**Four-wheel-drive robot chassis: product brief**

**Who and why**
- Schools, university labs and hobby clubs build mobile robots from our catalogue. They want a rolling base that drives well, so that lessons can start with electronics and code.
- They add their own battery, motor driver and controller.

**What it must do**
- Carry 2 kg, which may stay on it between lessons.
- Reach 1.5 m/s on a level floor and climb a 15° ramp, both fully loaded.
- Give 0.304 N m at each wheel at stall.
- Turn round inside a maze lane 350 mm wide.
- Report wheel travel in steps of 0.5 mm or finer.
- Cross cables and sills 15 mm high without grounding.
- Take a second level later, at least 50 mm above the first.

**Limits**
- Stands assembled in a storage tray 300 x 240 x 150 mm inside.
- At most 1.4 kg without battery and electronics.
- Indoor use on dry floors, 10 to 35 °C, in 45-minute lessons with frequent turning.

**Must work with**
- A 12 V battery, and motor drivers that limit each channel to 3 A.
- Controllers with 5 V inputs. All our boards have screw terminals for stripped wires.

**Buyer's assembly**
- Hand tools only, no soldering.

**Volume and cost**
- 1,000 a year.
- Factory cost at most 90 dollars.

**Our shop and suppliers**
- A general workshop with the usual trade suppliers: machining, castings, printed parts, plastics and rubber, sheet and tube work, wood, springs, finishing, electronics assembly and catalogue components.

The designer's answer:

**1. What the floor asks of each wheel**

At the mass limit the loaded robot weighs 3.4 kg, or 33.4 N: 8.3 N a wheel. I start with 65 mm tyres.
- Ramp: 33.4 × sin 15° / 4 × 0.0325 m = 0.070 N m a wheel. Rolling drag at 3 % adds 0.008.
- Speed: one turn covers 204 mm, so 1.5 m/s needs 441 rpm.
- Sideways shove: at a friction of 0.8, a tyre takes 6.7 N across the robot.

**2. Turning in a 350 mm lane**

A steered front axle with a 166.5 mm wheelbase and 35° of lock turns its rear axle on a 238 mm radius. Its circle is then over 650 mm. So nothing steers, and the two sides run at different speeds. The outer tyre corners sweep about 311 mm.

The tyres scrub in such a turn. I keep the wheelbase (166.5 mm) shorter than the track (181 mm), so that the drive has the longer lever. Each wheel then needs 0.8 × 8.3 × 83.25/123 × 0.0325 = 0.15 N m.

**3. Four gearmotors, bought whole**

One motor a side, with a belt to the second wheel, saves two motors. On the ramp each would give 0.14 N m before drag.

The standard 37 mm gearmotor with 19:1 spur gears stalls at 0.304 N m and 2.3 A on 12 V. Its rated 1 A gives 0.304 × (1 − 0.12)/(2.3 − 0.12) = 0.12 N m. One a side would be overloaded on the ramp; one a wheel is not. It runs free at 530 rpm. A 30:1 box on the same motor gives about 335 rpm, or 1.1 m/s, which is too slow.

The cost aim decides make or buy: gears and windings for 4,000 units a year can't compete with a stock unit. Its shaft also carries the wheel. Such units bear about 50 N across the shaft, to be confirmed on ordering. Here it carries 8.3 N, and the sideways shove tilts it like another 6.7 × 32.5/28 = 7.8 N at the wheel's middle.

**4. The shaft goes lowest**

The output shaft lies 7 mm off the gearbox's centre, and the bracket reaches 20 mm below that centre.
- Shaft lowest: clearance is 32.5 + 7 − 20 = 19.5 mm.
- Shaft level with the centre: 12.5 mm, which grounds on a 15 mm sill.

The lowest position also lifts the deck's underside to 34 mm above the axles, just over the tyres' 32.5 mm radius. The bracket's 12.4 mm hole fits the gearbox boss only this way round.

**5. Room to draw a motor out**

The gearbox faces stand 62.5 mm from the centre line, and the rear shafts of opposite motors end 22.6 mm apart. The output shaft reaches 21 mm through the bracket. A gearmotor can therefore slide inward past its bracket and drop out while its opposite number stays in place.

**6. One flat deck**

- Steel, 1.5 mm: about 0.18 kg heavier than acrylic on this outline, which takes the base to about 1.56 kg, over the limit. Sheet of 0.9 mm weighs about the same as the acrylic, but needs coating and insulation.
- Folded aluminium: light, and stronger in the middle, but it adds bending, finishing and insulation under the boards.
- Black acrylic, 6 mm: leaves the laser finished and insulates. It serves the cost aim, so I choose it.

The deck is 260 x 180 mm overall, narrows to 152 mm between the front tyres and widens behind them. A 26 x 10.5 mm slot over each axle takes the wires. The middle also has two larger openings and four diagonal slots.

Acrylic bears only 5 to 10 MPa for good. At 3.2 mm I estimate 5 MPa with 2 kg over the brackets, but 13 to 18 MPa at the slot ends with 2 kg in the middle, which could then take only 0.5 kg. At 6 mm the 18 MPa falls to 18 × (3.2/6)² = 5.1 MPa, and the 5 MPa to 1.4. The thicker deck takes M3 x 12 screws and adds about 0.13 kg.

**7. Brackets**

Each is a 1.5 mm DC01 angle, symmetric, so one part serves all corners. Wheel load and sideways shove together give about 730 N mm at the first bolt row. Over 33.2 mm of net width that is 59 MPa, well below DC01's yield of at least 140 MPa. The gearbox threads are 3 mm deep, so M3 x 4 screws enter 2.5 mm and stay clear of the gears.

**8. Wheels that come off with one screw**

A brass coupling grips the 6 mm D-shaft with an M4 set screw and ends in the 12 mm hexagon of model-car wheels. An M4 screw holds the wheel.

The rim is moulded ABS, the tyre natural rubber over a foam ring. At 4,000 wheels a year moulds are reasonable. A stock 65 mm wheel with this hexagon may fit, and may well cost less.

**9. Counting on the motor shaft**

A disc with 11 pole pairs passes two Hall latches, giving 44 counts a turn. On the wheel shaft that is 4.6 mm a step. On the motor's rear shaft it is 44 × 19 = 836 counts a wheel turn, or 0.24 mm. The disc must stand 1.7 mm over the board, within 0.1 mm, so it is pressed on to a gauge. The encoder is open, which suits dry rooms only.

**10. Wires and protection**

Each motor has a six-way plug rated 3 A on a 150 mm lead with stripped ends. A clip under the deck relieves the plug and keeps the lead off the magnet disc. The slack lies under the deck, and the ends come up in the cable slot.

A resettable fuse on the board holds 1.5 A cold and 1 A on a hot motor, and opens by 3 A. It guards plug and lead, not the winding.

**11. Second level**

Four brass standoffs, 60 mm long, carry it. They are tapped 13 mm deep at both ends, so the M3 x 12 screws that the deck needs also fit their tops. With the screws parked there, the base is 135 mm high.

**Making**
- Deck: laser-cut acrylic, openings first, outline last.
- Brackets: laser-cut, one bend, powder coated.
- Standoffs: turned, tapped, nickel plated.
- Couplings: turned from 12 mm hexagon bar.
- Rims: injection moulded, centre hole drilled, painted blue.
- Tyres: moulded with their tread; inserts cut from foam tube.
- Encoder boards: FR4 with bought latches and fuse, which the program doesn't draw; soldered to the motors before packing.
- Bought: gearmotors, magnet discs, sockets, plugs, leads, clips, screws and nuts.

**Assembly and service**
1. At the factory, solder board and socket, press on the disc, fold the foam into the tyre and stretch the tyre over the rim.
2. Stick the clips under the deck and screw on the standoffs.
3. Bolt on the brackets, heads below. The gearmotor later covers these heads.
4. Slide each gearmotor up and outward into its bracket, and fit six face screws.
5. Fit the coupling and its set screw, which the wheel will hide.
6. Fit the wheel and its screw, then plug in the lead.

All screws have nylon locking patches, since liquid locker crazes acrylic and ABS. To change a motor, reverse steps 6 to 4.

**Check against the brief**
- Payload 2 kg: met over the brackets by an estimate still to be tested, 1.4 MPa against 5. Not shown in the middle, where up to 5.1 MPa is just over the low end of what acrylic bears for good. The stress at the slot ends must be worked out closely and a loaded deck tested at 35 °C; if it fails, the slots must be shortened.
- Speed: met, about 1.75 m/s loaded.
- Ramp: met, 0.078 N m against 0.12 continuous.
- Stall torque: 0.304 N m for short spells, with the full 12 V at the motor. Not shown behind driver, lead and fuse: their voltage drop must be worked out, and a shortfall needs a stronger winding. The fuse may open if the 2.3 A lasts, and the cut-out asked for below opens after 2 s. The tyres' grip on their rims, without glue, is to be tested.
- Turning: met, 311 mm swept.
- Travel step: met, 0.24 mm.
- Cables and sills: clearance met, 19.5 mm. Climbing a 15 mm sill with the full load is to be tested.
- Second level: height met, 60 mm, or 55.5 mm over the ends of the bracket screws. The posts stand beside the brackets, so the load that they may bring on the acrylic is to be tested.
- Tray: met, 260 x 207 x 135 mm.
- Mass: to be weighed. The pieces' estimates add up to about 1.38 kg, within the limit. They omit the latches, fuse and cut-out on each board and leave only 0.02 kg, so a base must be weighed with these before this counts as met.
- Lessons with frequent turning: to be tested. A fully loaded turn takes more than the continuous torque, so it is for short spells. It draws about 1.2 A, at which the fuse may open on a hot motor. The share of turning that the winding's heat allows must be worked out, and the fuse changed for one that holds 1.2 A hot and still opens by 3 A.
- Indoor use at 10 to 35 °C: to be tested at the warm end, with the motors hot.
- 12 V and 3 A a channel: current met with one motor a channel, 2.3 A at stall; guarding the winding in a lasting stall is missed. The owner's controller must cut a motor that stalls or stays over 1 A. A learner's code may fail to, and a stalled motor makes 12 × 2.3 = 28 W of heat, which warms its 24 g rotor by about 28/(24 × 0.4) = 3 °C a second. So each encoder board needs a cut-out that opens after 2 s over 1.5 A, more than the 1.2 A of a loaded turn, and stays open until the power is switched off. Its circuit has still to be worked out: it must break the current in both directions, measure it through the driver's pulses, and fit on the board beside the latches and the fuse. Stall tests, also at part throttle, must then show that it saves the winding. The model below doesn't have the cut-out, and this holds up the release.
- 5 V inputs and stripped wires: met, as the encoder boards run on the controller's 5 V and the leads end stripped. The latches' switching margin is to be tested.
- Hand tools, no soldering: met, as step 1 leaves only clips, screws, nuts and plugs.
- 1,000 a year: met by the processes chosen.
- Cost: not costed. Before release, quotes and assembly time must be added up against the 90 dollars, also with the stock wheel. Stock gearmotors, a flat deck and one bracket for all corners serve it.

design.py (build123d, millimetres) builds the pieces and their assembly, and ends with product, the parts list, where each made piece names the folder of its shop programs. Its other words: bodies: what moves as one, the first standing still; joins: how the copies of a body hold; joints: a tree, each at 0 in the pose drawn; couples: gears, screws, belts and cables; rolls: how it runs on the floor; cables: drawn only; order: each copy with the way it comes from, and how far; show: about six seconds of the product at work; along: threaded on before the wire is fixed; carries: the load of its use; yearly: how many are made in a year; spec: the ratings, loads, sizes and flows of such a product; drives: what moves each axis; tools: tool points with their payload; unit: two parts of one bought reducer or screw.

FILE: design.py
"""P: a four-wheel-drive robot chassis with an acrylic deck and four 19:1 encoder gearmotors."""

import math

from build123d import *


# Fits
PRESS = 0.02  # grip of the magnet disc's plastic hub on the rotor's shaft
RUN = 0.03  # play of a shaft in its bush
END_PLAY = 0.1
GAP = 0.1  # between pieces that only pass each other
LEAD_IN, SMALL_LEAD, THREAD_LEAD = 0.3, 0.2, 0.1
M3, M3_CLEAR, M3_PITCH = 3, 3.4, 0.5
M4, M4_CLEAR, M4_PITCH = 4, 4.5, 0.7
DRILL_POINT = 118

# Chassis
TYRE_D, TYRE_W = 65, 26
FRONT_AXLE, REAR_AXLE = -76, 90.5
TRACK = 181
FACE_X = 62.5  # gearbox faces from the centre line
SHAFT_DROP = 7  # output shaft below the middle of the gearbox
BRACKET_RISE = 27  # middle of the gearbox to the underside of the deck
DECK_L, DECK_W, DECK_T = 260, 180, 6  # at 3.2 thick, the slotted middle would bear only 0.5 kg for good
AXLE_Z = TYRE_D / 2
MOTOR_Z = AXLE_Z + SHAFT_DROP
DECK_Z = MOTOR_Z + BRACKET_RISE
DECK_TOP = DECK_Z + DECK_T
WHEEL_ANGLE = 35  # where the shaft flats stand

# Deck outline, right half
NOSE_X, SIDE_X, SIDE_Y = 45, 76, -102
WING_FROM, WING_TO, WING_ROOT_R = -42, -8, 8
WAIST_FROM, WAIST_MID, TAIL_CORNER = (77, 68), (75.5, 90), (79, 118)
SHOULDER_X, TAIL_NOTCH_Y, TAIL_NOTCH_R = 59, 119, 40
DECK_CORNER_R = 1.5

# Deck openings
NOSE_SLOT_Y, NOSE_SLOT = -118.5, (33, 4)
CABLE_SLOT = (26, 10.5)
CROSS_Y, CROSS_FROM, CROSS_TO, CROSS_W, CROSS_ANGLE = 23.5, 20, 50, 2.5, 45
ROUND_D = 20
OVAL_Y, OVAL = 52.5, (27, 22)
SMALL_HOLE, LARGE_HOLE = 3, 4
ROW_X, ROW_FROM, ROW_PITCH, ROW_COUNT = 10, -53, 15, 4
SMALL_PAIRS = [(66, -52), (80, -23), (55, 7.5), (75.5, 7.5), (30, 3), (30, 44), (22.5, 72.5), (68, 71), (14.5, 114.5), (22.5, 114.5), (69, 118)]
LARGE_PAIRS = [(45, -116)]
NOSE_HOLES = [(-27, NOSE_SLOT_Y), (21, NOSE_SLOT_Y)]
SERVO_HOLES = [(-12.5, -66.5), (15.5, -66.5)]
SPARE_X, SPARE_PITCH = 49.5, (14, 16)  # holes for the brackets of a smaller motor

# Standoffs
STANDOFF_D, STANDOFF_L = 7, 60
STANDOFF_THREAD, STANDOFF_DRILLED = 13, 15  # the top takes the same 12 long screw as the foot
STANDOFF_PAIRS = [(80.5, -36), (28, 62.5)]

# Motor bracket; this and all pieces of a drive have z along the axle, outward from the gearbox face, and y up
BRACKET_T, BRACKET_W, BRACKET_BEND_R = 1.5, 40, 1.5
BRACKET_FOOT, BRACKET_CORNER_R = 40, 3
BOLT_X, BOLT_PITCH = 44, (24, 30)
BOSS_HOLE = 12.4  # pilots the gearbox's boss, and takes it only with the shaft lowest, where the tyres clear the deck

# Gearmotor, bought as one unit, with the standard face of the 37 mm size: six M3 on a 31 circle round a 12 boss, and a 6 mm D shaft
BOX_D, BOX_L, RATIO = 37, 22, 19
BOX_LIP, SEAM_DEPTH = 1, 0.15  # the seams between its sleeve and its two plates, and the one round the motor's can
FACE_CIRCLE, FACE_SCREWS, FACE_THREAD = 31, 6, 3  # the gears run just behind these threads
FACE_SCREW_L = 4  # a longer screw jams the gears
BOSS_D, BOSS_H = 12, 4
SHAFT_D, SHAFT_OUT, SHAFT_FLAT, FLAT_L, SHAFT_CHAMFER = 6, 21, 5.5, 12, 0.5
SHAFT_IN, PINION_D, PINION_L, ROTOR_NOSE = 20, 6, 5, 8  # the gears between pinion and shaft are left undrawn

# Its motor, of the 520 size; z = 0 is the motor's front face
CAN_D, CAN_L, CAP_L, CAN_SEAM = 33, 18.5, 3.3, 4
CAN_WALL, CAP_WALL = 0.8, 1.2
PILOT_D, PILOT_H, TAIL_BOSS_D, TAIL_BOSS_H = 6.4, 2, 6, 2
ROTOR_SHAFT_D, ROTOR_TAIL = 2.3, 7.4
FIELD_BORE, FIELD_L, FIELD_ARC, FIELD_Z = 23, 12, 130, -9.5
STACK_D, STACK_L, COMMUTATOR_D, COMMUTATOR_L = 22.2, 8, 6, 4
TERMINAL_PITCH, TERMINAL, TERMINAL_L = 24, (2, 0.4), 3.2
MOTOR_L = CAN_L + CAP_L

# Encoder; z = 0 is the board's underside, and z points away from the motor
BOARD_D, BOARD_T, BOARD_GAP = 33, 1.6, 0.3
BOARD_HOLE, TERMINAL_HOLE = 6.2, 2.2
DISC_D, DISC_T, DISC_GAP = 13, 3, 1.7  # 11 pole pairs; pressed on to a gauge, within 0.1 of this gap over the board
HALL_R, HALL_ANGLES = 5.7, (-135, 135)  # 2.75 pole pairs apart
WAYS, WAY_PITCH, CONTACT, CONTACT_GRIP, TAIL_L = 6, 2, 0.5, 0.04, 2.6  # Hirose DF3
SOCKET_MOUTH, SOCKET, SOCKET_WALL = 12.9, (5.9, 16.5, 5.5), 1
SOCKET_NOTCH = (2, 0.8)  # in each end wall
SOCKET_TAB, SOCKET_TAB_X = (2.2, 1.8, 0.25), 2.1  # soldered down at both ends, that far behind the mouth
PLUG = (6.9, 14, 4.4)
PLUG_KEY = (9, 0.5)
WIRE_D, WIRE_SPREAD = 1.2, 1.3  # 24 AWG
WIRE_COLOURS = ["red", "black", "yellow", "green", "blue", "white"]
BOARD_Z = -BOX_L - MOTOR_L - BOARD_GAP
PLUG_X = SOCKET_MOUTH - SOCKET[0] + SOCKET_WALL
PLUG_Z = BOARD_T + SOCKET[2] / 2

# Leads, 150 long and stowed under the deck; places are from the motor's axis and the centre line
LEAD_LOOP, LEAD_RISE, LEAD_LANE, LEAD_BEND = 70, 22, 16.5, 5  # reach of the slack, height, side and bends
BUNDLE_ANGLES = [165, 225, 105, 285, 45, 345]  # ways 1 to 6 round the bundle
LEAD_CLIP_Y, LEAD_CLIP_PAD, LEAD_CLIP_BORE, LEAD_CLIP_WALL, LEAD_CLIP_W = 22, (10, 10, 1.5), 3.7, 1, 5

# Coupling, with the 12 mm hexagon of model-car wheels
COUPLING_X, COUPLING_D, SET_SCREW_Z = 73, 11.5, 5
COUPLING_L, HEX_AF, HEX_L, HEX_BEVEL, COUPLING_BORE_L = 20, 12, 6, 30, 11.5
SET_SCREW_L = 3  # fills the hub's wall, and bears on the shaft's flat

# Rim; z = 0 is the middle of the wheel
FLANGE_D, FLANGE_R, RIM_BORE, RIM_MOUTH, RIM_STEP = 52, 1, 45, 48, 0.6  # the flange's round edge leads the beads on
FLANGE_T, SEAT_D, SEAT_R, BEAD_W = 2.2, 48.8, 0.5, 2.6
RIB_D, RIB_W, RIB_RAMP = 50.8, 0.7, 1.7  # the leading bead rides up the far rib's ramp into its groove
RIM_DRAFT, RIM_PARTING, RIM_FILLET, RIM_LEDGE = 1, 2, 1, 0.3
HUB_D, HUB_FROM, HUB_TO, HUB_WEB, HEX_PLAY = 17, -3, 9, 2.5, 0.2
SPOKES, SPOKE_T, SPOKE_FOOT, SPOKE_KNEE, SPOKE_TIP = 10, 1.8, 7.5, (17, 11), 11.5
HUB_FLOOR = COUPLING_X + COUPLING_L - TRACK / 2

# Tyre; the tread's blocks are given across and along the tyre, and each has its twin turned half round
TREAD_PITCHES, TREAD_DEPTH, BLOCK_INSET, BLOCK_R = 25, 1, 0.5, 1.5
CROWN_W, CROWN_DROP, SHOULDER_R = 11.6, 1.2, 3
SEAM_W, SEAM_H = 0.8, 0.3  # the seam round the crown
SIDE_LINE_D, SIDE_LINE = 54.5, (0.5, 0.2)  # the line round each sidewall
TYRE_WALL, SIDEWALL, INSIDE_R = 1.8, 2.1, 0.6
BEAD_STRETCH, BEAD_SQUEEZE = 1.5, 0.6  # each bead is this much smaller than its seat and wider than its groove, and so takes the torque
CENTRE_BLOCK = [(-0.9, 0.5), (3.0, 0.5), (4.3, -3.0), (6.5, -0.2), (5.3, 3.6), (-0.9, 3.6)]
CENTRE_SIPE = [(0.7, 1.55), (3.8, 1.55), (4.5, -0.7), (5.4, -0.4), (4.5, 2.55), (0.7, 2.55)]
SHOULDER_BLOCK = [(14, -3.55), (8.3, -3.55), (7.5, -2.7), (6.5, 1.8), (7.7, 3.55), (14, 3.55), (14, 2.2), (8.5, 2.2), (7.9, 1.5), (8.8, -2.2), (14, -2.2)]
SHOULDER_TONGUE = [(14, -1.1), (9.7, -1.1), (9.2, 1.1), (14, 1.1)]
SHOULDER_LEAD = 6  # degrees ahead of the centre block
INSERT_D, INSERT_BORE, INSERT_W = 59, 49, 15

UP = (Align.CENTER, Align.CENTER, Align.MIN)
DOWN = (Align.CENTER, Align.CENTER, Align.MAX)
FLIP = Rot(180, 0, 0)


def polar(radius, angle, centre=(0, 0)):
    return (centre[0] + radius * math.cos(math.radians(angle)), centre[1] + radius * math.sin(math.radians(angle)))


def lean(length, angle):
    return length * math.tan(math.radians(angle))


def both_sides(points):
    return [(side * x, y) for x, y in points for side in (-1, 1)]


def grid(centre, pitch):
    return [(centre[0] + i * pitch[0] / 2, centre[1] + j * pitch[1] / 2) for i in (-1, 1) for j in (-1, 1)]


# Places on the gearmotor
MOTOR_AXIS, OUTPUT_AXIS = (0, 0), (0, -SHAFT_DROP)
FACE_HOLES = [polar(FACE_CIRCLE / 2, 360 / FACE_SCREWS * k) for k in range(FACE_SCREWS)]
TERMINALS = [(0, side * TERMINAL_PITCH / 2) for side in (1, -1)]
WAY_PLACES = [WAY_PITCH * (k - (WAYS - 1) / 2) for k in range(WAYS)]

# Places on the deck
CORNERS = {"front left": (-1, FRONT_AXLE), "front right": (1, FRONT_AXLE), "rear left": (-1, REAR_AXLE), "rear right": (1, REAR_AXLE)}
BOLT_HOLES = [hole for side, axle in CORNERS.values() for hole in grid((side * BOLT_X, axle), BOLT_PITCH)]
SPARE_HOLES = [hole for side, axle in CORNERS.values() for hole in grid((side * SPARE_X, axle), SPARE_PITCH)]
STANDOFF_HOLES = both_sides(STANDOFF_PAIRS)
LEAD_CLIPS = [(side * LEAD_LANE, axle - math.copysign(LEAD_CLIP_Y, axle)) for side, axle in CORNERS.values()]
DECK_HOLES = {
    SMALL_HOLE: both_sides([(ROW_X, ROW_FROM + ROW_PITCH * k) for k in range(ROW_COUNT)] + SMALL_PAIRS),
    M3_CLEAR: BOLT_HOLES + STANDOFF_HOLES + SERVO_HOLES,
    LARGE_HOLE: both_sides(LARGE_PAIRS) + NOSE_HOLES + SPARE_HOLES,
}


# Frame


def make_deck():
    nose, tail, wing = -DECK_L / 2, DECK_L / 2, DECK_W / 2
    with BuildPart() as deck:
        with BuildSketch() as outline:
            with BuildLine():
                Polyline((0, nose), (NOSE_X, nose), (SIDE_X, SIDE_Y), (SIDE_X, WING_FROM), (wing, WING_FROM), (wing, WING_TO), WAIST_FROM)
                ThreePointArc(WAIST_FROM, WAIST_MID, TAIL_CORNER)
                Polyline(TAIL_CORNER, (SHOULDER_X, tail), (0, TAIL_NOTCH_Y), (0, nose))
            make_face()
            mirror(about=Plane.YZ)
            for corners, radius in (
                (both_sides([(SIDE_X, WING_FROM)]), WING_ROOT_R),
                ([(0, TAIL_NOTCH_Y)], TAIL_NOTCH_R),
                (both_sides([(NOSE_X, nose), (SIDE_X, SIDE_Y), (wing, WING_FROM), TAIL_CORNER, (SHOULDER_X, tail)]), DECK_CORNER_R),
            ):
                fillet([outline.vertices().sort_by_distance((*corner, 0))[0] for corner in corners], radius)
        extrude(amount=DECK_T)
        with BuildSketch():
            with Locations((0, NOSE_SLOT_Y)):
                SlotOverall(*NOSE_SLOT)
            with Locations((0, FRONT_AXLE), (0, REAR_AXLE)):
                SlotOverall(*CABLE_SLOT)
            with Locations((0, OVAL_Y)):
                SlotOverall(*OVAL)
            with Locations((0, CROSS_Y)):
                Circle(ROUND_D / 2)
                with PolarLocations((CROSS_FROM + CROSS_TO) / 2, 4, CROSS_ANGLE):
                    SlotCenterToCenter(CROSS_TO - CROSS_FROM, CROSS_W)
            for diameter, places in DECK_HOLES.items():
                with Locations(*places):
                    Circle(diameter / 2)
        extrude(amount=DECK_T, mode=Mode.SUBTRACT)
    return deck.part


def make_bracket():
    under, toe = BRACKET_RISE - BRACKET_T, BRACKET_T - BRACKET_FOOT
    with BuildPart() as bracket:
        with BuildSketch(Plane.ZY) as angle:
            Polygon((0, 0), (BRACKET_T, 0), (BRACKET_T, BRACKET_RISE), (toe, BRACKET_RISE), (toe, under), (0, under), align=None)
            fillet(angle.vertices().sort_by_distance((0, under, 0))[0], BRACKET_BEND_R)
            fillet(angle.vertices().sort_by_distance((BRACKET_T, BRACKET_RISE, 0))[0], BRACKET_BEND_R + BRACKET_T)
        extrude(amount=BRACKET_W / 2, both=True)
        fillet(bracket.edges().filter_by(Axis.Y).group_by(Axis.Z)[0], BRACKET_CORNER_R)
        Cylinder(BRACKET_W / 2, BRACKET_T, align=UP)
        with BuildSketch():
            with Locations(OUTPUT_AXIS):
                Circle(BOSS_HOLE / 2)
            with Locations(*FACE_HOLES):
                Circle(M3_CLEAR / 2)
        extrude(amount=BRACKET_T, mode=Mode.SUBTRACT)
        with BuildSketch(Plane.ZX.offset(under)):
            with Locations(*grid((BOLT_X - FACE_X, 0), BOLT_PITCH)):
                Circle(M3_CLEAR / 2)
        extrude(amount=BRACKET_T, mode=Mode.SUBTRACT)
    return bracket.part


def blind_hole(diameter, drill, thread, depth):
    """Half section of a tapped hole that goes down from z = 0: lead-in, thread, drilled run-out and point."""
    point = lean(drill / 2, 90 - DRILL_POINT / 2)
    return [(diameter / 2 + LEAD_IN, 0), (diameter / 2, -LEAD_IN), (diameter / 2, -thread), (drill / 2, -thread), (drill / 2, -depth), (0, -depth - point)]


def make_standoff():
    radius, top = STANDOFF_D / 2, STANDOFF_L
    hole = blind_hole(M3, M3 - M3_PITCH, STANDOFF_THREAD, STANDOFF_DRILLED)
    with BuildPart() as standoff:
        with BuildSketch(Plane.XZ) as section:
            Polygon(*[(r, -z) for r, z in hole[::-1]], (radius, 0), (radius, top), *[(r, top + z) for r, z in hole], align=None)
            chamfer(section.vertices().group_by(Axis.X)[-1], LEAD_IN)
        revolve(axis=Axis.Z)
    return standoff.part


# Gearmotor, bought as one unit


def seam(diameter, z):
    """Section of a fine line round a cylinder."""
    return [(diameter / 2, z - SEAM_DEPTH), (diameter / 2, z + SEAM_DEPTH), (diameter / 2 - SEAM_DEPTH, z)]


def make_gearbox():
    with BuildPart() as gearbox:
        Cylinder(BOX_D / 2, BOX_L, align=DOWN)
        chamfer(gearbox.edges().filter_by(GeomType.CIRCLE), SMALL_LEAD)
        with BuildSketch(Plane.XZ):
            for z in (-BOX_LIP, BOX_LIP - BOX_L):
                Polygon(*seam(BOX_D, z), align=None)
        revolve(axis=Axis.Z, mode=Mode.SUBTRACT)
        with Locations(*FACE_HOLES):
            CounterSinkHole(M3 / 2, M3 / 2 + THREAD_LEAD, FACE_THREAD, counter_sink_angle=90)
        with Locations(OUTPUT_AXIS):
            Cylinder(BOSS_D / 2, BOSS_H, align=UP)
            chamfer(gearbox.edges().sort_by(Axis.Z)[-1], SHAFT_CHAMFER)
            Hole(SHAFT_D / 2, SHAFT_IN + END_PLAY)
        with Locations((0, 0, -BOX_L)):
            Cylinder(PILOT_D / 2, ROTOR_NOSE + SHAFT_CHAMFER, align=UP, mode=Mode.SUBTRACT)
    return gearbox.part


def make_output_shaft():
    with BuildPart() as shaft:
        with Locations((0, 0, SHAFT_OUT)):
            Cylinder((SHAFT_D - RUN) / 2, SHAFT_OUT + SHAFT_IN, align=DOWN)
        chamfer(shaft.edges().sort_by(Axis.Z)[-1], SHAFT_CHAMFER)
        with Locations((SHAFT_FLAT - SHAFT_D / 2, 0, SHAFT_OUT - FLAT_L)):
            Box(SHAFT_D, SHAFT_D, FLAT_L, align=(Align.MIN, Align.CENTER, Align.MIN), mode=Mode.SUBTRACT)
    return shaft.part


def make_motor_can():
    with BuildPart() as can:
        Cylinder(CAN_D / 2, CAN_L, align=DOWN)
        fillet(can.edges().sort_by(Axis.Z)[-1], CAN_WALL)
        Cylinder((PILOT_D - 2 * RUN) / 2, PILOT_H, align=UP)  # holds the front bush
        chamfer(can.edges().sort_by(Axis.Z)[-1], LEAD_IN)
        with Locations((0, 0, -CAN_WALL)):
            Cylinder(CAN_D / 2 - CAN_WALL, CAN_L, align=DOWN, mode=Mode.SUBTRACT)
        with BuildSketch(Plane.XZ):
            Polygon(*seam(CAN_D, CAN_SEAM - CAN_L), align=None)
        revolve(axis=Axis.Z, mode=Mode.SUBTRACT)
        Hole((ROTOR_SHAFT_D + RUN) / 2)
    return can.part


def make_field_magnet():
    with BuildPart() as magnet:
        with BuildSketch(Plane.XZ):
            with Locations((FIELD_BORE / 2, 0)):
                Rectangle((CAN_D - FIELD_BORE) / 2 - CAN_WALL, FIELD_L, align=(Align.MIN, Align.CENTER))
        revolve(axis=Axis.Z, revolution_arc=FIELD_ARC)
    return magnet.part


def make_end_cap():
    floor = CAP_WALL - MOTOR_L
    with BuildPart() as cap:
        with Locations((0, 0, -CAN_L)):
            Cylinder(CAN_D / 2, CAP_L, align=DOWN)
            Cylinder(CAN_D / 2 - CAN_WALL, CAP_WALL, align=UP)
        with Locations((0, 0, floor)):
            Cylinder(CAN_D / 2 - CAN_WALL - CAP_WALL, CAN_L, align=UP, mode=Mode.SUBTRACT)
            with PolarLocations(COMMUTATOR_D / 2 + RUN, 2, 90):
                Box((TERMINAL_PITCH - COMMUTATOR_D) / 2, TERMINAL[0], COMMUTATOR_L - 1, align=(Align.MIN, Align.CENTER, Align.MIN))  # brushes
        with Locations((0, 0, -MOTOR_L)):
            Cylinder(TAIL_BOSS_D / 2, TAIL_BOSS_H, align=DOWN)  # holds the rear bush and centres the board
            with Locations(*TERMINALS):
                Cylinder(TERMINAL[0] + 1, BOARD_GAP, align=DOWN)
                Box(*TERMINAL, TERMINAL_L, align=DOWN)
        Hole((ROTOR_SHAFT_D + RUN) / 2)
    return cap.part


def make_rotor():
    back = CAP_WALL - MOTOR_L + END_PLAY
    with BuildPart() as rotor:
        with BuildSketch(Plane.XY.offset(FIELD_Z)):  # three pole shoes
            Circle(STACK_D / 2)
            with PolarLocations(STACK_D / 2, 3, 60):
                Rectangle(STACK_D / 2, 2.5, mode=Mode.SUBTRACT)
        extrude(amount=STACK_L / 2, both=True)
        with Locations((0, 0, FIELD_Z)):
            with PolarLocations(STACK_D / 4 + 0.5, 3):
                Box(STACK_D / 4, STACK_D / 3, FIELD_L)  # windings
        with Locations((0, 0, back)):
            Cylinder(COMMUTATOR_D / 2, COMMUTATOR_L, align=UP)
            Cylinder(ROTOR_SHAFT_D, -back - CAN_WALL - END_PLAY, align=UP)  # thrust collars
        with Locations((0, 0, ROTOR_NOSE)):
            Cylinder(ROTOR_SHAFT_D / 2, ROTOR_NOSE + MOTOR_L + ROTOR_TAIL, align=DOWN)
            Cylinder(PINION_D / 2, PINION_L, align=DOWN)
        chamfer(rotor.edges().sort_by(Axis.Z)[0], SMALL_LEAD)
    return rotor.part


# Encoder


def make_encoder_board():
    with BuildPart() as board:
        with BuildSketch():
            Circle(BOARD_D / 2)
            Circle(BOARD_HOLE / 2, mode=Mode.SUBTRACT)
            with Locations(*TERMINALS):
                Circle(TERMINAL_HOLE / 2, mode=Mode.SUBTRACT)
        extrude(amount=BOARD_T)
    return board.part


def make_magnet_disc():
    with BuildPart() as disc:
        Cylinder(DISC_D / 2, DISC_T, align=UP)
        Hole((ROTOR_SHAFT_D - PRESS) / 2)
        chamfer(disc.edges().filter_by(GeomType.CIRCLE), LEAD_IN)
    return disc.part


def make_socket():
    """Side-entry header; its mouth lies at x = 0 and faces +x."""
    depth, width, height = SOCKET
    with BuildPart() as socket:
        Box(depth, width, height, align=(Align.MAX, Align.CENTER, Align.MIN))
        with Locations((0, 0, height / 2)):
            Box(depth - SOCKET_WALL, PLUG[1] + GAP, PLUG[2] + GAP, align=(Align.MAX, Align.CENTER, Align.CENTER), mode=Mode.SUBTRACT)
            Box(depth / 2, PLUG_KEY[0] + GAP, height, align=(Align.MAX, Align.CENTER, Align.MIN), mode=Mode.SUBTRACT)  # keyway
            Box(SOCKET_NOTCH[0], width, SOCKET_NOTCH[1], align=(Align.MAX, Align.CENTER, Align.CENTER), mode=Mode.SUBTRACT)
        with Locations(*[(SOCKET_WALL - depth, y, height / 2) for y in WAY_PLACES]):
            Box(depth - 2.5 * SOCKET_WALL, CONTACT, CONTACT, align=(Align.MIN, Align.CENTER, Align.CENTER))
        with Locations(*[(-depth, y, 0) for y in WAY_PLACES]):
            Box(TAIL_L, CONTACT, CONTACT / 2, align=(Align.MAX, Align.CENTER, Align.MIN))  # solder tails
        with GridLocations(1, width + SOCKET_TAB[1], 1, 2), Locations((-SOCKET_TAB_X, 0)):
            Box(*SOCKET_TAB, align=UP)
    return socket.part


def make_plug():
    """Crimp housing of the lead; its nose lies at x = 0."""
    length, width, height = PLUG
    with BuildPart() as plug:
        Box(length, width, height, align=(Align.MIN, Align.CENTER, Align.CENTER))
        chamfer(plug.faces().sort_by(Axis.X)[0].edges(), LEAD_IN)
        with Locations((length, 0, height / 2)):
            Box(length - SOCKET[0] / 2 + SOCKET_WALL - GAP, *PLUG_KEY, align=(Align.MAX, Align.CENTER, Align.MIN))  # key
        with Locations(*[(0, y, 0) for y in WAY_PLACES]):
            Box(SOCKET[0] - 2 * SOCKET_WALL, CONTACT - CONTACT_GRIP, CONTACT - CONTACT_GRIP, align=(Align.MIN, Align.CENTER, Align.CENTER), mode=Mode.SUBTRACT)
    return plug.part


def make_lead_clip():
    """Sticks under the deck at z = 0 and grips a bundle that runs along y: it relieves the plug, and keeps the lead off the magnet disc."""
    drop = BRACKET_RISE - LEAD_RISE
    with BuildPart() as clip:
        Box(*LEAD_CLIP_PAD, align=DOWN)
        with BuildSketch(Plane.XZ):
            with Locations((0, -drop)):
                Circle(LEAD_CLIP_BORE / 2 + LEAD_CLIP_WALL)
                Rectangle(LEAD_CLIP_BORE, drop, align=(Align.CENTER, Align.MIN))
                Circle(LEAD_CLIP_BORE / 2, mode=Mode.SUBTRACT)
                Rectangle(LEAD_CLIP_WALL, drop, align=(Align.CENTER, Align.MAX), mode=Mode.SUBTRACT)  # the mouth
        extrude(amount=LEAD_CLIP_W / 2, both=True)
    return clip.part


# Wheel


def make_coupling():
    bore, corner = SHAFT_D / 2, HEX_AF / math.sqrt(3)
    floor = COUPLING_BORE_L + lean(bore - M4 / 2, 90 - DRILL_POINT / 2)
    hex_from, bevel = COUPLING_L - HEX_L, corner - COUPLING_D / 2
    with BuildPart() as coupling:
        with BuildSketch(Plane.XZ):
            Polygon((bore + LEAD_IN, 0), (COUPLING_D / 2 - LEAD_IN, 0), (COUPLING_D / 2, LEAD_IN), (COUPLING_D / 2, hex_from),
                    (corner + bevel, hex_from + lean(2 * bevel, HEX_BEVEL)), (corner + bevel, COUPLING_L - lean(2 * bevel, HEX_BEVEL)), (COUPLING_D / 2, COUPLING_L),
                    (M4 / 2 + LEAD_IN, COUPLING_L), (M4 / 2, COUPLING_L - LEAD_IN), (M4 / 2, floor), (bore, COUPLING_BORE_L), (bore, LEAD_IN), align=None)
        revolve(axis=Axis.Z)
        with BuildSketch():
            RegularPolygon(corner, 6)
        extrude(amount=COUPLING_L, mode=Mode.INTERSECT)
        with BuildSketch(Plane.XZ):
            with Locations((0, SET_SCREW_Z)):
                Circle(M4 / 2)
        extrude(amount=COUPLING_D, mode=Mode.SUBTRACT)
    return coupling.part


def rim_outside(side):
    """Half of the barrel's outside, from the middle to one flange: bed, ramp, bead rib, bead seat, flange."""
    seat, rib, flange, edge = SEAT_D / 2, RIB_D / 2, FLANGE_D / 2, TYRE_W / 2
    bead = edge - FLANGE_T - BEAD_W
    points = [(seat, bead - RIB_W - RIB_RAMP), (rib, bead - RIB_W), (rib, bead - lean(rib - seat, RIM_DRAFT)), (seat, bead),
              (seat, edge - FLANGE_T), (flange, edge - FLANGE_T + lean(flange - seat, RIM_DRAFT)), (flange, edge)]
    return [(r, side * z) for r, z in points]


def rim_inside(side):
    """The barrel's inside, from one face to the parting: a stepped mouth, a bevel and the drafted bore."""
    mouth, step = RIM_MOUTH / 2, TYRE_W / 2 - RIM_STEP
    throat = step - RIM_STEP
    bore = RIM_BORE / 2 + lean(throat - side * RIM_PARTING, RIM_DRAFT)
    return [(mouth + RIM_STEP, side * TYRE_W / 2), (mouth, side * step), (bore + RIM_STEP, side * step), (bore, side * throat)]


def make_rim():
    hub, web_top = HUB_D / 2, HUB_FLOOR + HUB_WEB
    root, tip = hub - 1, RIM_BORE / 2 + 1
    with BuildPart() as rim:
        with BuildSketch(Plane.XZ):  # the dished web
            with BuildLine():
                Polyline((root, SPOKE_FOOT), (root, RIM_PARTING), (tip, RIM_PARTING), (tip, SPOKE_TIP))
                ThreePointArc((tip, SPOKE_TIP), SPOKE_KNEE, (root, SPOKE_FOOT))
            make_face()
        revolve(axis=Axis.Z)
        with BuildSketch(Plane.XY.offset(RIM_PARTING)) as windows:  # they leave the spokes
            Circle(RIM_BORE / 2 - RIM_LEDGE)
            Circle(hub + RIM_LEDGE, mode=Mode.SUBTRACT)
            with PolarLocations(0, SPOKES):
                Rectangle(FLANGE_D, SPOKE_T, align=(Align.MIN, Align.CENTER), mode=Mode.SUBTRACT)
            fillet(windows.vertices(), RIM_FILLET)
        extrude(amount=TYRE_W / 2, taper=-RIM_DRAFT, mode=Mode.SUBTRACT)
        with BuildSketch(Plane.XZ) as section:
            Polygon(*rim_outside(-1)[::-1], *rim_outside(1), *rim_inside(1), (RIM_BORE / 2, RIM_PARTING), *rim_inside(-1)[::-1], align=None)
            for r, z, radius in ((FLANGE_D / 2, TYRE_W / 2, FLANGE_R), (SEAT_D / 2, TYRE_W / 2 - FLANGE_T, SEAT_R)):
                fillet([section.vertices().sort_by_distance((r, side * z, 0))[0] for side in (-1, 1)], radius)
            Polygon((M4_CLEAR / 2, HUB_FROM), (hub - lean(RIM_PARTING - HUB_FROM, RIM_DRAFT), HUB_FROM), (hub, RIM_PARTING),
                    (hub - lean(HUB_TO - RIM_PARTING, RIM_DRAFT), HUB_TO), (M4_CLEAR / 2, HUB_TO), align=None)
        revolve(axis=Axis.Z)
        for floor, mouth in ((HUB_FLOOR, HUB_FROM), (web_top, HUB_TO)):  # the drive socket, and the recess for the screw
            throat = mouth + math.copysign(LEAD_IN, floor - mouth)
            across = (HEX_AF + HEX_PLAY) / 2 + lean(abs(throat - floor), RIM_DRAFT / 2)
            for height, half in ((floor, (HEX_AF + HEX_PLAY) / 2), (throat, across), (mouth, across + LEAD_IN)):
                with BuildSketch(Plane.XY.offset(height)):
                    RegularPolygon(half, 6, major_radius=False)
            loft(ruled=True, mode=Mode.SUBTRACT)
    return rim.part


def tyre_section(radius, half, foot, corner):
    """A crowned section from the radius foot outward, with round shoulders."""
    shoulder = radius - CROWN_DROP
    with BuildSketch() as section:
        Polygon((shoulder, half), (foot, half), (foot, -half), (shoulder, -half), (radius, -CROWN_W / 2), (radius, CROWN_W / 2), align=None)
        fillet(section.vertices().group_by(Axis.X)[1], corner)
    return Plane.XZ * section.sketch


def tyre_hollow():
    """The room inside the tyre, down between its beads to the axis."""
    bead, seat = TYRE_W / 2 - FLANGE_T, (SEAT_D - BEAD_STRETCH) / 2
    toe, crown = bead - BEAD_W - BEAD_SQUEEZE, TYRE_D / 2 - TREAD_DEPTH - TYRE_WALL
    half = [(crown, CROWN_W / 2), (crown - CROWN_DROP, TYRE_W / 2 - SIDEWALL), (FLANGE_D / 2 + INSIDE_R, toe), (0, toe)]
    with BuildPart() as hollow:
        with BuildSketch(Plane.XZ) as section:
            Polygon(*half, *[(r, -z) for r, z in half[::-1]], align=None)
            fillet(section.vertices().group_by(Axis.X)[-2], INSIDE_R)
        revolve(axis=Axis.Z)
        Cylinder(seat, TYRE_W)
        for side, align in ((1, UP), (-1, DOWN)):
            with Locations((0, 0, side * bead)):
                Cylinder(FLANGE_D / 2 + GAP, FLANGE_T, align=align)
    return hollow.part


def tread_pitch():
    """The six blocks of one pitch, on +x."""
    foot = FLANGE_D / 2 + 1
    with BuildPart() as blocks:
        for turn in (0, 180):
            with BuildSketch(Plane((foot, 0, 0), x_dir=(0, 0, 1), z_dir=(1, 0, 0))):
                Polygon(*CENTRE_BLOCK, rotation=turn, align=None)
                Polygon(*CENTRE_SIPE, rotation=turn, align=None, mode=Mode.SUBTRACT)
            extrude(amount=TYRE_D / 2 - foot + 1)
            way = polar(1, SHOULDER_LEAD if turn else -SHOULDER_LEAD)
            with BuildSketch(Plane(Vector(way) * foot, x_dir=(0, 0, 1), z_dir=way)):
                Polygon(*SHOULDER_BLOCK[::-1], rotation=turn, align=None)
                Polygon(*SHOULDER_TONGUE[::-1], rotation=turn, align=None)
            extrude(amount=TYRE_D / 2 - foot + 1)
        revolve(tyre_section(TYRE_D / 2, TYRE_W / 2 - BLOCK_INSET, foot + 1, BLOCK_R).rotate(Axis.Z, 180), axis=Axis.Z, mode=Mode.INTERSECT)
    return blocks.part


def make_solid_tyre():
    blocks = tread_pitch()
    with BuildPart() as tyre:
        revolve(tyre_section(TYRE_D / 2 - TREAD_DEPTH, TYRE_W / 2, 0, SHOULDER_R), axis=Axis.Z)
        Cylinder(TYRE_D / 2 - TREAD_DEPTH + SEAM_H, SEAM_W)
        with BuildSketch(Plane.XZ):
            with Locations(*[(SIDE_LINE_D / 2, side * (TYRE_W - SIDE_LINE[1]) / 2) for side in (-1, 1)]):
                Rectangle(*SIDE_LINE)
        revolve(axis=Axis.Z, mode=Mode.SUBTRACT)
        add([blocks.transformed(rotate=(0, 0, 360 * (k + 0.5) / TREAD_PITCHES)) for k in range(TREAD_PITCHES)])
    return tyre.part


def make_tyre():
    solid, hollow = make_solid_tyre(), tyre_hollow()
    with BuildPart() as tyre:
        add(solid)
        add(hollow, mode=Mode.SUBTRACT)
    return tyre.part


def make_tyre_insert():
    with BuildPart() as insert:
        Cylinder(INSERT_D / 2, INSERT_W)
        Hole(INSERT_BORE / 2)
    return insert.part


# Standard fasteners


def make_pan_screw(diameter, length):
    head, height = {M3: (5.6, 2.4), M4: (8, 3.1)}[diameter]
    with BuildPart() as screw:
        Cylinder(head / 2, height, align=UP)
        fillet(screw.edges().sort_by(Axis.Z)[-1], 0.55 * height)
        Cylinder(diameter / 2, length, align=DOWN)
        chamfer(screw.edges().sort_by(Axis.Z)[0], 0.12 * diameter)
        for plane in (Plane.XZ, Plane.YZ):
            with BuildSketch(plane):
                Polygon((-0.15 * diameter, 0.3 * height), (0.15 * diameter, 0.3 * height), (diameter / 2, height), (-diameter / 2, height), align=None)
            extrude(amount=0.12 * diameter, both=True, mode=Mode.SUBTRACT)
    return screw.part


def make_set_screw():
    with BuildPart() as screw:
        Cylinder(M4 / 2, SET_SCREW_L, align=DOWN)
        chamfer(screw.edges().sort_by(Axis.Z)[0], 0.48)
        with BuildSketch():
            RegularPolygon(M4 / 4, 6, major_radius=False)
        extrude(amount=-1.2, mode=Mode.SUBTRACT)
    return screw.part


def make_nut():
    flats, height = 5.5, 2.4
    with BuildPart() as nut:
        Cylinder(flats / math.sqrt(3) + 0.1, height, align=UP)
        chamfer(nut.edges().filter_by(GeomType.CIRCLE), 0.5)
        with BuildSketch():
            RegularPolygon(flats / 2, 6, major_radius=False)
        extrude(amount=height, mode=Mode.INTERSECT)
        Hole(M3 / 2)
    return nut.part


# Placing

DRIVES = [Plane((side * FACE_X, axle, MOTOR_Z), x_dir=(0, side, 0), z_dir=(side, 0, 0)).location for side, axle in CORNERS.values()]


def at(place, z, angle=0):
    return Pos(*place, z) * Rot(0, 0, angle)


def in_drives(piece, *places):
    return [drive * place * piece for drive in DRIVES for place in places]


if __name__ == "__main__":
    motor, board = at(MOTOR_AXIS, -BOX_L), at(MOTOR_AXIS, BOARD_Z) * FLIP
    output = at(OUTPUT_AXIS, 0, WHEEL_ANGLE)
    coupling, wheel = at(OUTPUT_AXIS, COUPLING_X - FACE_X, WHEEL_ANGLE + 90), at(OUTPUT_AXIS, TRACK / 2 - FACE_X, WHEEL_ANGLE + 90)
    screw_m3x12, nut, standoff, lead_clip = make_pan_screw(M3, 12), make_nut(), make_standoff(), make_lead_clip()

    assembly = Compound(children=[
        Pos(0, 0, DECK_Z) * make_deck(),  # Deck-1
        *in_drives(make_bracket(), Pos()),  # Motor bracket
        *[at(hole, DECK_Z - BRACKET_T) * FLIP * screw_m3x12 for hole in BOLT_HOLES],  # Bracket screw
        *[at(hole, DECK_TOP, 15) * nut for hole in BOLT_HOLES],  # Bracket nut
        *[at(hole, DECK_TOP) * standoff for hole in STANDOFF_HOLES],  # Standoff
        *[place * screw_m3x12 for hole in STANDOFF_HOLES for place in (at(hole, DECK_Z) * FLIP, at(hole, DECK_TOP + STANDOFF_L))],  # Standoff screw
        *in_drives(make_pan_screw(M3, FACE_SCREW_L), *[at(hole, BRACKET_T) for hole in FACE_HOLES]),  # Face screw
        *in_drives(make_gearbox(), Pos()),  # Gearbox
        *in_drives(make_output_shaft(), output),  # Output shaft
        *in_drives(make_motor_can(), motor),  # Motor can
        *in_drives(make_field_magnet(), *[motor * at(MOTOR_AXIS, FIELD_Z, pole - FIELD_ARC / 2) for pole in (90, 270)]),  # Field magnet
        *in_drives(make_end_cap(), motor),  # Motor end cap
        *in_drives(make_rotor(), motor),  # Motor rotor
        *in_drives(make_encoder_board(), board),  # Encoder board
        *in_drives(make_magnet_disc(), board * Pos(0, 0, BOARD_T + DISC_GAP)),  # Magnet disc
        *in_drives(make_socket(), board * Pos(SOCKET_MOUTH, 0, BOARD_T)),  # Lead socket
        *in_drives(make_plug(), board * Pos(PLUG_X, 0, PLUG_Z)),  # Lead plug
        *[at(place, DECK_Z) * lead_clip for place in LEAD_CLIPS],  # Lead clip
        *in_drives(make_coupling(), coupling),  # Coupling
        *in_drives(make_set_screw(), coupling * Pos(0, SHAFT_D / 2 - SHAFT_FLAT - SET_SCREW_L, SET_SCREW_Z) * Rot(90, 0, 0)),  # Set screw
        *in_drives(make_rim(), wheel),  # Rim
        *in_drives(make_tyre(), wheel),  # Tyre
        *in_drives(make_tyre_insert(), wheel),  # Tyre insert
        *in_drives(make_pan_screw(M4, 8), wheel * Pos(0, 0, HUB_FLOOR + HUB_WEB)),  # Wheel screw
    ])


# Product

FREE_RPM, STALL_TORQUE = 530, 0.304  # at the wheel on 12 V; N m
FREE_AMPS, RATED_AMPS, STALL_AMPS = 0.12, 1, 2.3
# The winding's rated current gives 0.12 N m at 320 rpm without a break; more, up to the 0.216 N m sold as working torque, is for short spells.
# A turn on the spot takes 0.06 N m a wheel empty, and 0.15 N m with the full payload.
RATED_TORQUE = round(STALL_TORQUE * (RATED_AMPS - FREE_AMPS) / (STALL_AMPS - FREE_AMPS), 2)
# The acrylic bears 5 to 10 MPa for good; the payload brings about 1.4 MPa over the four brackets, and at most 5.1 MPa in the slotted middle of the deck.
PAYLOAD_KG = 2
GEARMOTOR = f"gear motor 37 mm with {RATIO}:1 spur gearbox and rear shaft, 12 V, {FREE_RPM} rpm, {RATED_AMPS} A, {STALL_AMPS} A stalled"
LOCKED = "with nylon locking patch"  # DIN 267-28; a liquid locker would craze the acrylic and the ABS


def one(name, drive):
    return f"{name}-{drive + 1}"


def each(name, drive, count):
    return [f"{name}-{drive * count + k + 1}" for k in range(count)]


def on_axis(drive, place):
    return list((DRIVES[drive] * Pos(*place)).position)


def drive_bodies(k, name):
    return {
        f"{name} wheel": [one(piece, k) for piece in ("Output shaft", "Coupling", "Set screw", "Rim", "Tyre", "Tyre insert", "Wheel screw")],
        f"{name} rotor": [one(piece, k) for piece in ("Motor rotor", "Magnet disc")],
    }


def drive_joints(k, name):
    axes = {"wheel": OUTPUT_AXIS, "rotor": MOTOR_AXIS}
    return [{"name": f"{name} {body}", "type": "hinge", "on": "frame", "moves": f"{name} {body}", "at": on_axis(k, place), "axis": [1, 0, 0]} for body, place in axes.items()]


def drive_joins(k):
    return [
        [one("Magnet disc", k), one("Motor rotor", k), "press"],
        [one("Lead plug", k), one("Lead socket", k), "press"],  # held by its six spring contacts and the housing's detents
        [one("Tyre", k), one("Rim", k), "snap"],  # the beads spring into their grooves, and sit there stretched and squeezed
        [one("Lead clip", k), "Deck-1", "glue"],
        [one("Encoder board", k), one("Motor end cap", k), "solder"],
        [one("Lead socket", k), one("Encoder board", k), "solder"],
    ]


def drive_steps(k, name):
    side = CORNERS[name][0]
    outside, inside = [side, 0, 0], [-side, 0, 0]
    flat = list((DRIVES[k] * Pos(*polar(1, WHEEL_ANGLE))).position - DRIVES[k].position)

    def put(copies, way=None, travel=30):
        copies = [copies] if isinstance(copies, str) else copies
        copies = [copy if copy.startswith("@") or copy[-1].isdigit() else one(copy, k) for copy in copies]
        return {"put": copies, "from": way, "travel": travel} if way else {"put": copies}

    def group(part, *steps):
        return {"group": f"{name} {part}", "steps": list(steps)}

    return [
        group("encoder", put("Encoder board"), put("Lead socket", inside)),
        group("gearmotor",
              put(["Gearbox", "Output shaft", "Motor can", *each("Field magnet", k, 2), "Motor end cap", "Motor rotor"]),
              put(f"@{name} encoder", inside),
              put("Magnet disc", inside)),
        group("tyre", put("Tyre"), put("Tyre insert", inside)),  # the foam is folded in, and opens between the beads
        group("tyre and rim", put("Rim"), put(f"@{name} tyre", inside)),  # the beads are stretched over the flange's round edge, and carry the foam with them
        put("Motor bracket", [0, 0, -1]),
        put(each("Bracket screw", k, 4), [0, 0, -1]),
        put(each("Bracket nut", k, 4), [0, 0, 1]),
        {"put": [f"@{name} gearmotor"], "path": [[-side * (SHAFT_OUT + 0.5), 0, 0], [0, 0, -60]]},
        put(each("Face screw", k, FACE_SCREWS), outside),
        put("Coupling", outside),
        put("Set screw", flat, 15),
        put(f"@{name} tyre and rim", outside),
        put("Wheel screw", outside),
    ]


def lead(side, axle):
    """Six wires from the plug, gathered in a bundle, through a loop of slack and the clip, up into the cable slot over their axle."""
    inward = -math.copysign(1, axle)
    x, y, z = Vector(side, 0, 0), Vector(0, inward, 0), Vector(0, 0, 1)
    motor, plug, reach = Vector(0, axle, MOTOR_Z), x * (FACE_X + BOARD_Z - PLUG_Z), PLUG_X + PLUG[0]
    high, lane, slot = z * LEAD_RISE, x * LEAD_LANE, Vector(0, WIRE_SPREAD + WIRE_D - CABLE_SLOT[1] / 2, 0)
    leaving = y if side == inward else -y
    if side == inward:  # the socket faces the middle of the deck
        loop = y * (LEAD_LOOP - LEAD_RISE / 2) + slot / 2
        stations = [(lane + loop, y, z), (lane + loop + y * LEAD_RISE / 2 + high / 2, z, -y), (lane + loop + high, -y, -z)]
    else:
        loop, out = y * (LEAD_LOOP - 2.3 * reach) + slot / 2, lane + x * 2 * LEAD_BEND
        stations = [(plug / 2 + out / 2 - y * (reach + LEAD_RISE / 2) + high / 2, z, y), (out - y * reach + high, y, -z),
                    (out + loop + high, y, -z), (lane + x * LEAD_BEND + loop + y * LEAD_BEND + high, -x, -z), (lane + loop + high, -y, -z)]
    stations += [(lane + y * LEAD_CLIP_Y + high, -y, -z), (lane + slot + y * LEAD_BEND + high, -y, -z), (lane + slot - x * LEAD_BEND + high, -x, -z),
                 (lane + slot - x * 2 * LEAD_BEND + z * (BRACKET_RISE + DECK_T / 2), z, -x)]
    wires = []
    for colour, offset, angle in zip(WIRE_COLOURS, WAY_PLACES, BUNDLE_ANGLES):
        u, v = polar(WIRE_SPREAD, angle)
        points = [(plug + leaving * reach - z * offset, leaving), *[(place - across * u + across.cross(way) * v, way) for place, way, across in stations]]
        wires.append({"d": WIRE_D, "finish": f"{colour} plastic", "through": [["frame", list(motor + place), list(way)] for place, way in points]})
    return wires


NAMES = list(enumerate(CORNERS))

product = {
    "name": "P four-wheel-drive robot chassis",
    "yearly": 1000,
    "pieces": {
        "Deck": {"folder": "deck", "material": "acrylic", "finish": "#0c0c0e plastic"},
        "Motor bracket": {"folder": "motor_bracket", "material": "steel DC01", "finish": "black paint"},
        "Standoff": {"folder": "standoff", "material": "brass C360", "finish": "nickel"},
        "Encoder board": {"folder": "encoder_board", "material": "FR4", "finish": "white plastic"},
        "Coupling": {"folder": "coupling", "material": "brass C360", "finish": "brass"},
        "Rim": {"folder": "rim", "material": "ABS", "finish": "#0f3f96 paint"},
        "Tyre": {"folder": "tyre", "material": "rubber NR", "finish": "black rubber"},
        "Tyre insert": {"folder": "tyre_insert", "material": "foam", "finish": "grey foam"},
        "Gearbox": {"bought": GEARMOTOR, "material": "zinc", "finish": "zinc steel", "grams": 85,
                    "threads": [{"male": False, "d": M3, "pitch": M3_PITCH, "from": [x, y, 0], "to": [x, y, -FACE_THREAD]} for x, y in FACE_HOLES]},
        "Output shaft": {"bought": GEARMOTOR, "material": "steel", "finish": "steel", "grams": 8.9},
        "Motor can": {"bought": GEARMOTOR, "material": "steel", "finish": "zinc steel", "grams": 18},
        "Field magnet": {"bought": GEARMOTOR, "material": "ferrite", "finish": "dark grey plastic", "grams": 7.5},
        "Motor end cap": {"bought": GEARMOTOR, "material": "PA6 with brass terminals and carbon brushes", "finish": "dark grey plastic", "grams": 4},
        "Motor rotor": {"bought": GEARMOTOR, "material": "steel and copper", "finish": "copper", "grams": 24},
        "Magnet disc": {"bought": "encoder magnet 13 x 3, anisotropic grade of 0.25 T, 11 pole pairs, with a push-on hub for a 2.3 shaft", "material": "bonded ferrite on a PA6 hub", "finish": "black plastic", "grams": 1.4},
        "Lead socket": {"bought": "Hirose DF3EA-6P-2H socket, 6 ways, 2 mm pitch, 3 A", "material": "PA6 with tinned brass contacts", "finish": "#ece4cf plastic", "grams": 0.5},
        "Lead plug": {"bought": "Hirose DF3-6S-2C plug, 3 A, on a 150 mm lead of six 24 AWG wires", "material": "PA6 with tinned bronze contacts", "finish": "white plastic", "grams": 3},
        "Lead clip": {"bought": "self-adhesive cable clip 10 x 10, for a 4 mm bundle", "material": "PA6", "finish": "black plastic", "grams": 0.3},
        "Bracket screw": {"bought": f"ISO7045 M3x12 {LOCKED}", "finish": "zinc steel"},
        "Bracket nut": {"bought": "ISO4032 M3", "finish": "zinc steel"},
        "Standoff screw": {"bought": f"ISO7045 M3x12 {LOCKED}", "finish": "nickel"},
        "Face screw": {"bought": f"ISO7045 M3x{FACE_SCREW_L} {LOCKED}", "finish": "zinc steel"},
        "Set screw": {"bought": f"ISO4026 M4x3 {LOCKED}", "finish": "blackened steel"},
        "Wheel screw": {"bought": f"ISO7045 M4x8 {LOCKED}", "finish": "zinc steel"},
    },
    "bodies": {"frame": ["Deck-1"], **{body: copies for k, name in NAMES for body, copies in drive_bodies(k, name).items()}},
    "joins": [join for k, name in NAMES for join in drive_joins(k)],
    "joints": [joint for k, name in NAMES for joint in drive_joints(k, name)],
    "couples": [{"follows": f"{name} rotor", "drive": f"{name} wheel", "ratio": -RATIO, "between": [one("Motor rotor", k), one("Output shaft", k)], "unit": True}
                for k, name in NAMES],
    "drives": [{"joint": f"{name} wheel", "by": [one("Motor can", k), one("Motor rotor", k)], "rated": RATED_TORQUE, "peak": STALL_TORQUE, "speed": FREE_RPM * 6, "brake": False}
               for k, name in NAMES],
    "rolls": {"along": [0, -1, 0], "wheels": [[f"{name} wheel", one("Tyre", k)] for k, name in NAMES]},
    "tools": [{"on": "Deck-1", "at": [side * BOLT_X, axle, DECK_TOP], "payload_kg": PAYLOAD_KG / len(CORNERS)} for side, axle in CORNERS.values()],
    "carries": [{"on": ["Deck-1"], "newtons": 10 * PAYLOAD_KG}],
    # The base is sold without battery, drivers or controller: each lead ends stripped, in the cable slot over its axle, for the owner's electronics.
    # Motor rail: 12 V from the owner's battery, 10 A fuse and stop switch; 4 A loaded and 9.2 A stalled, that is 1 A and 2.3 A a motor.
    #   Each motor has an H-bridge that limits its current to 3 A, also when it reverses at speed; plug, wires and tracks bear 3 A without a break.
    #   Red (way 1) and white (way 6) reach the motor's two terminals over the encoder board, red through a resettable fuse.
    #   That fuse holds 1.5 A cold and the rated 1 A on a hot motor, and opens by 3 A to guard plug and lead.
    #   It doesn't guard the winding: the owner's controller cuts a motor that stalls or stays over 1 A.
    # Encoder rail: 5 V, 15 mA a board, from the owner's controller on blue (way 5) and black (way 2).
    #   Yellow (way 3) and green (way 4) take the two Hall channels to the controller's counter inputs.
    "cables": [wire for side, axle in CORNERS.values() for wire in lead(side, axle)],
    "order": [
        {"put": ["Deck-1"]},
        {"put": each("Lead clip", 0, 4), "from": [0, 0, -1], "travel": 20},
        {"put": each("Standoff", 0, 4), "from": [0, 0, 1], "travel": 20},
        {"put": each("Standoff screw", 0, 8)[::2], "from": [0, 0, -1], "travel": 20},
        {"put": each("Standoff screw", 0, 8)[1::2], "from": [0, 0, 1], "travel": 20},
        *[step for k, name in NAMES for step in drive_steps(k, name)],
        *[{"put": [one("Lead plug", k)], "from": [0, CORNERS[name][0], 0], "travel": 15} for k, name in NAMES],
    ],
    "show": [
        {"move": {"roll": 250}, "seconds": 2},
        {"move": {"roll": -150}, "seconds": 2.5},
        {"move": {"roll": 0}, "seconds": 1.5},
    ],
    "spec": {"size": [TRACK + TYRE_W, DECK_L, None], "grams": 1380, "volts": 12,
             "loads": [{"joint": f"{name} wheel", "newton_metres": STALL_TORQUE} for k, name in NAMES]},
}
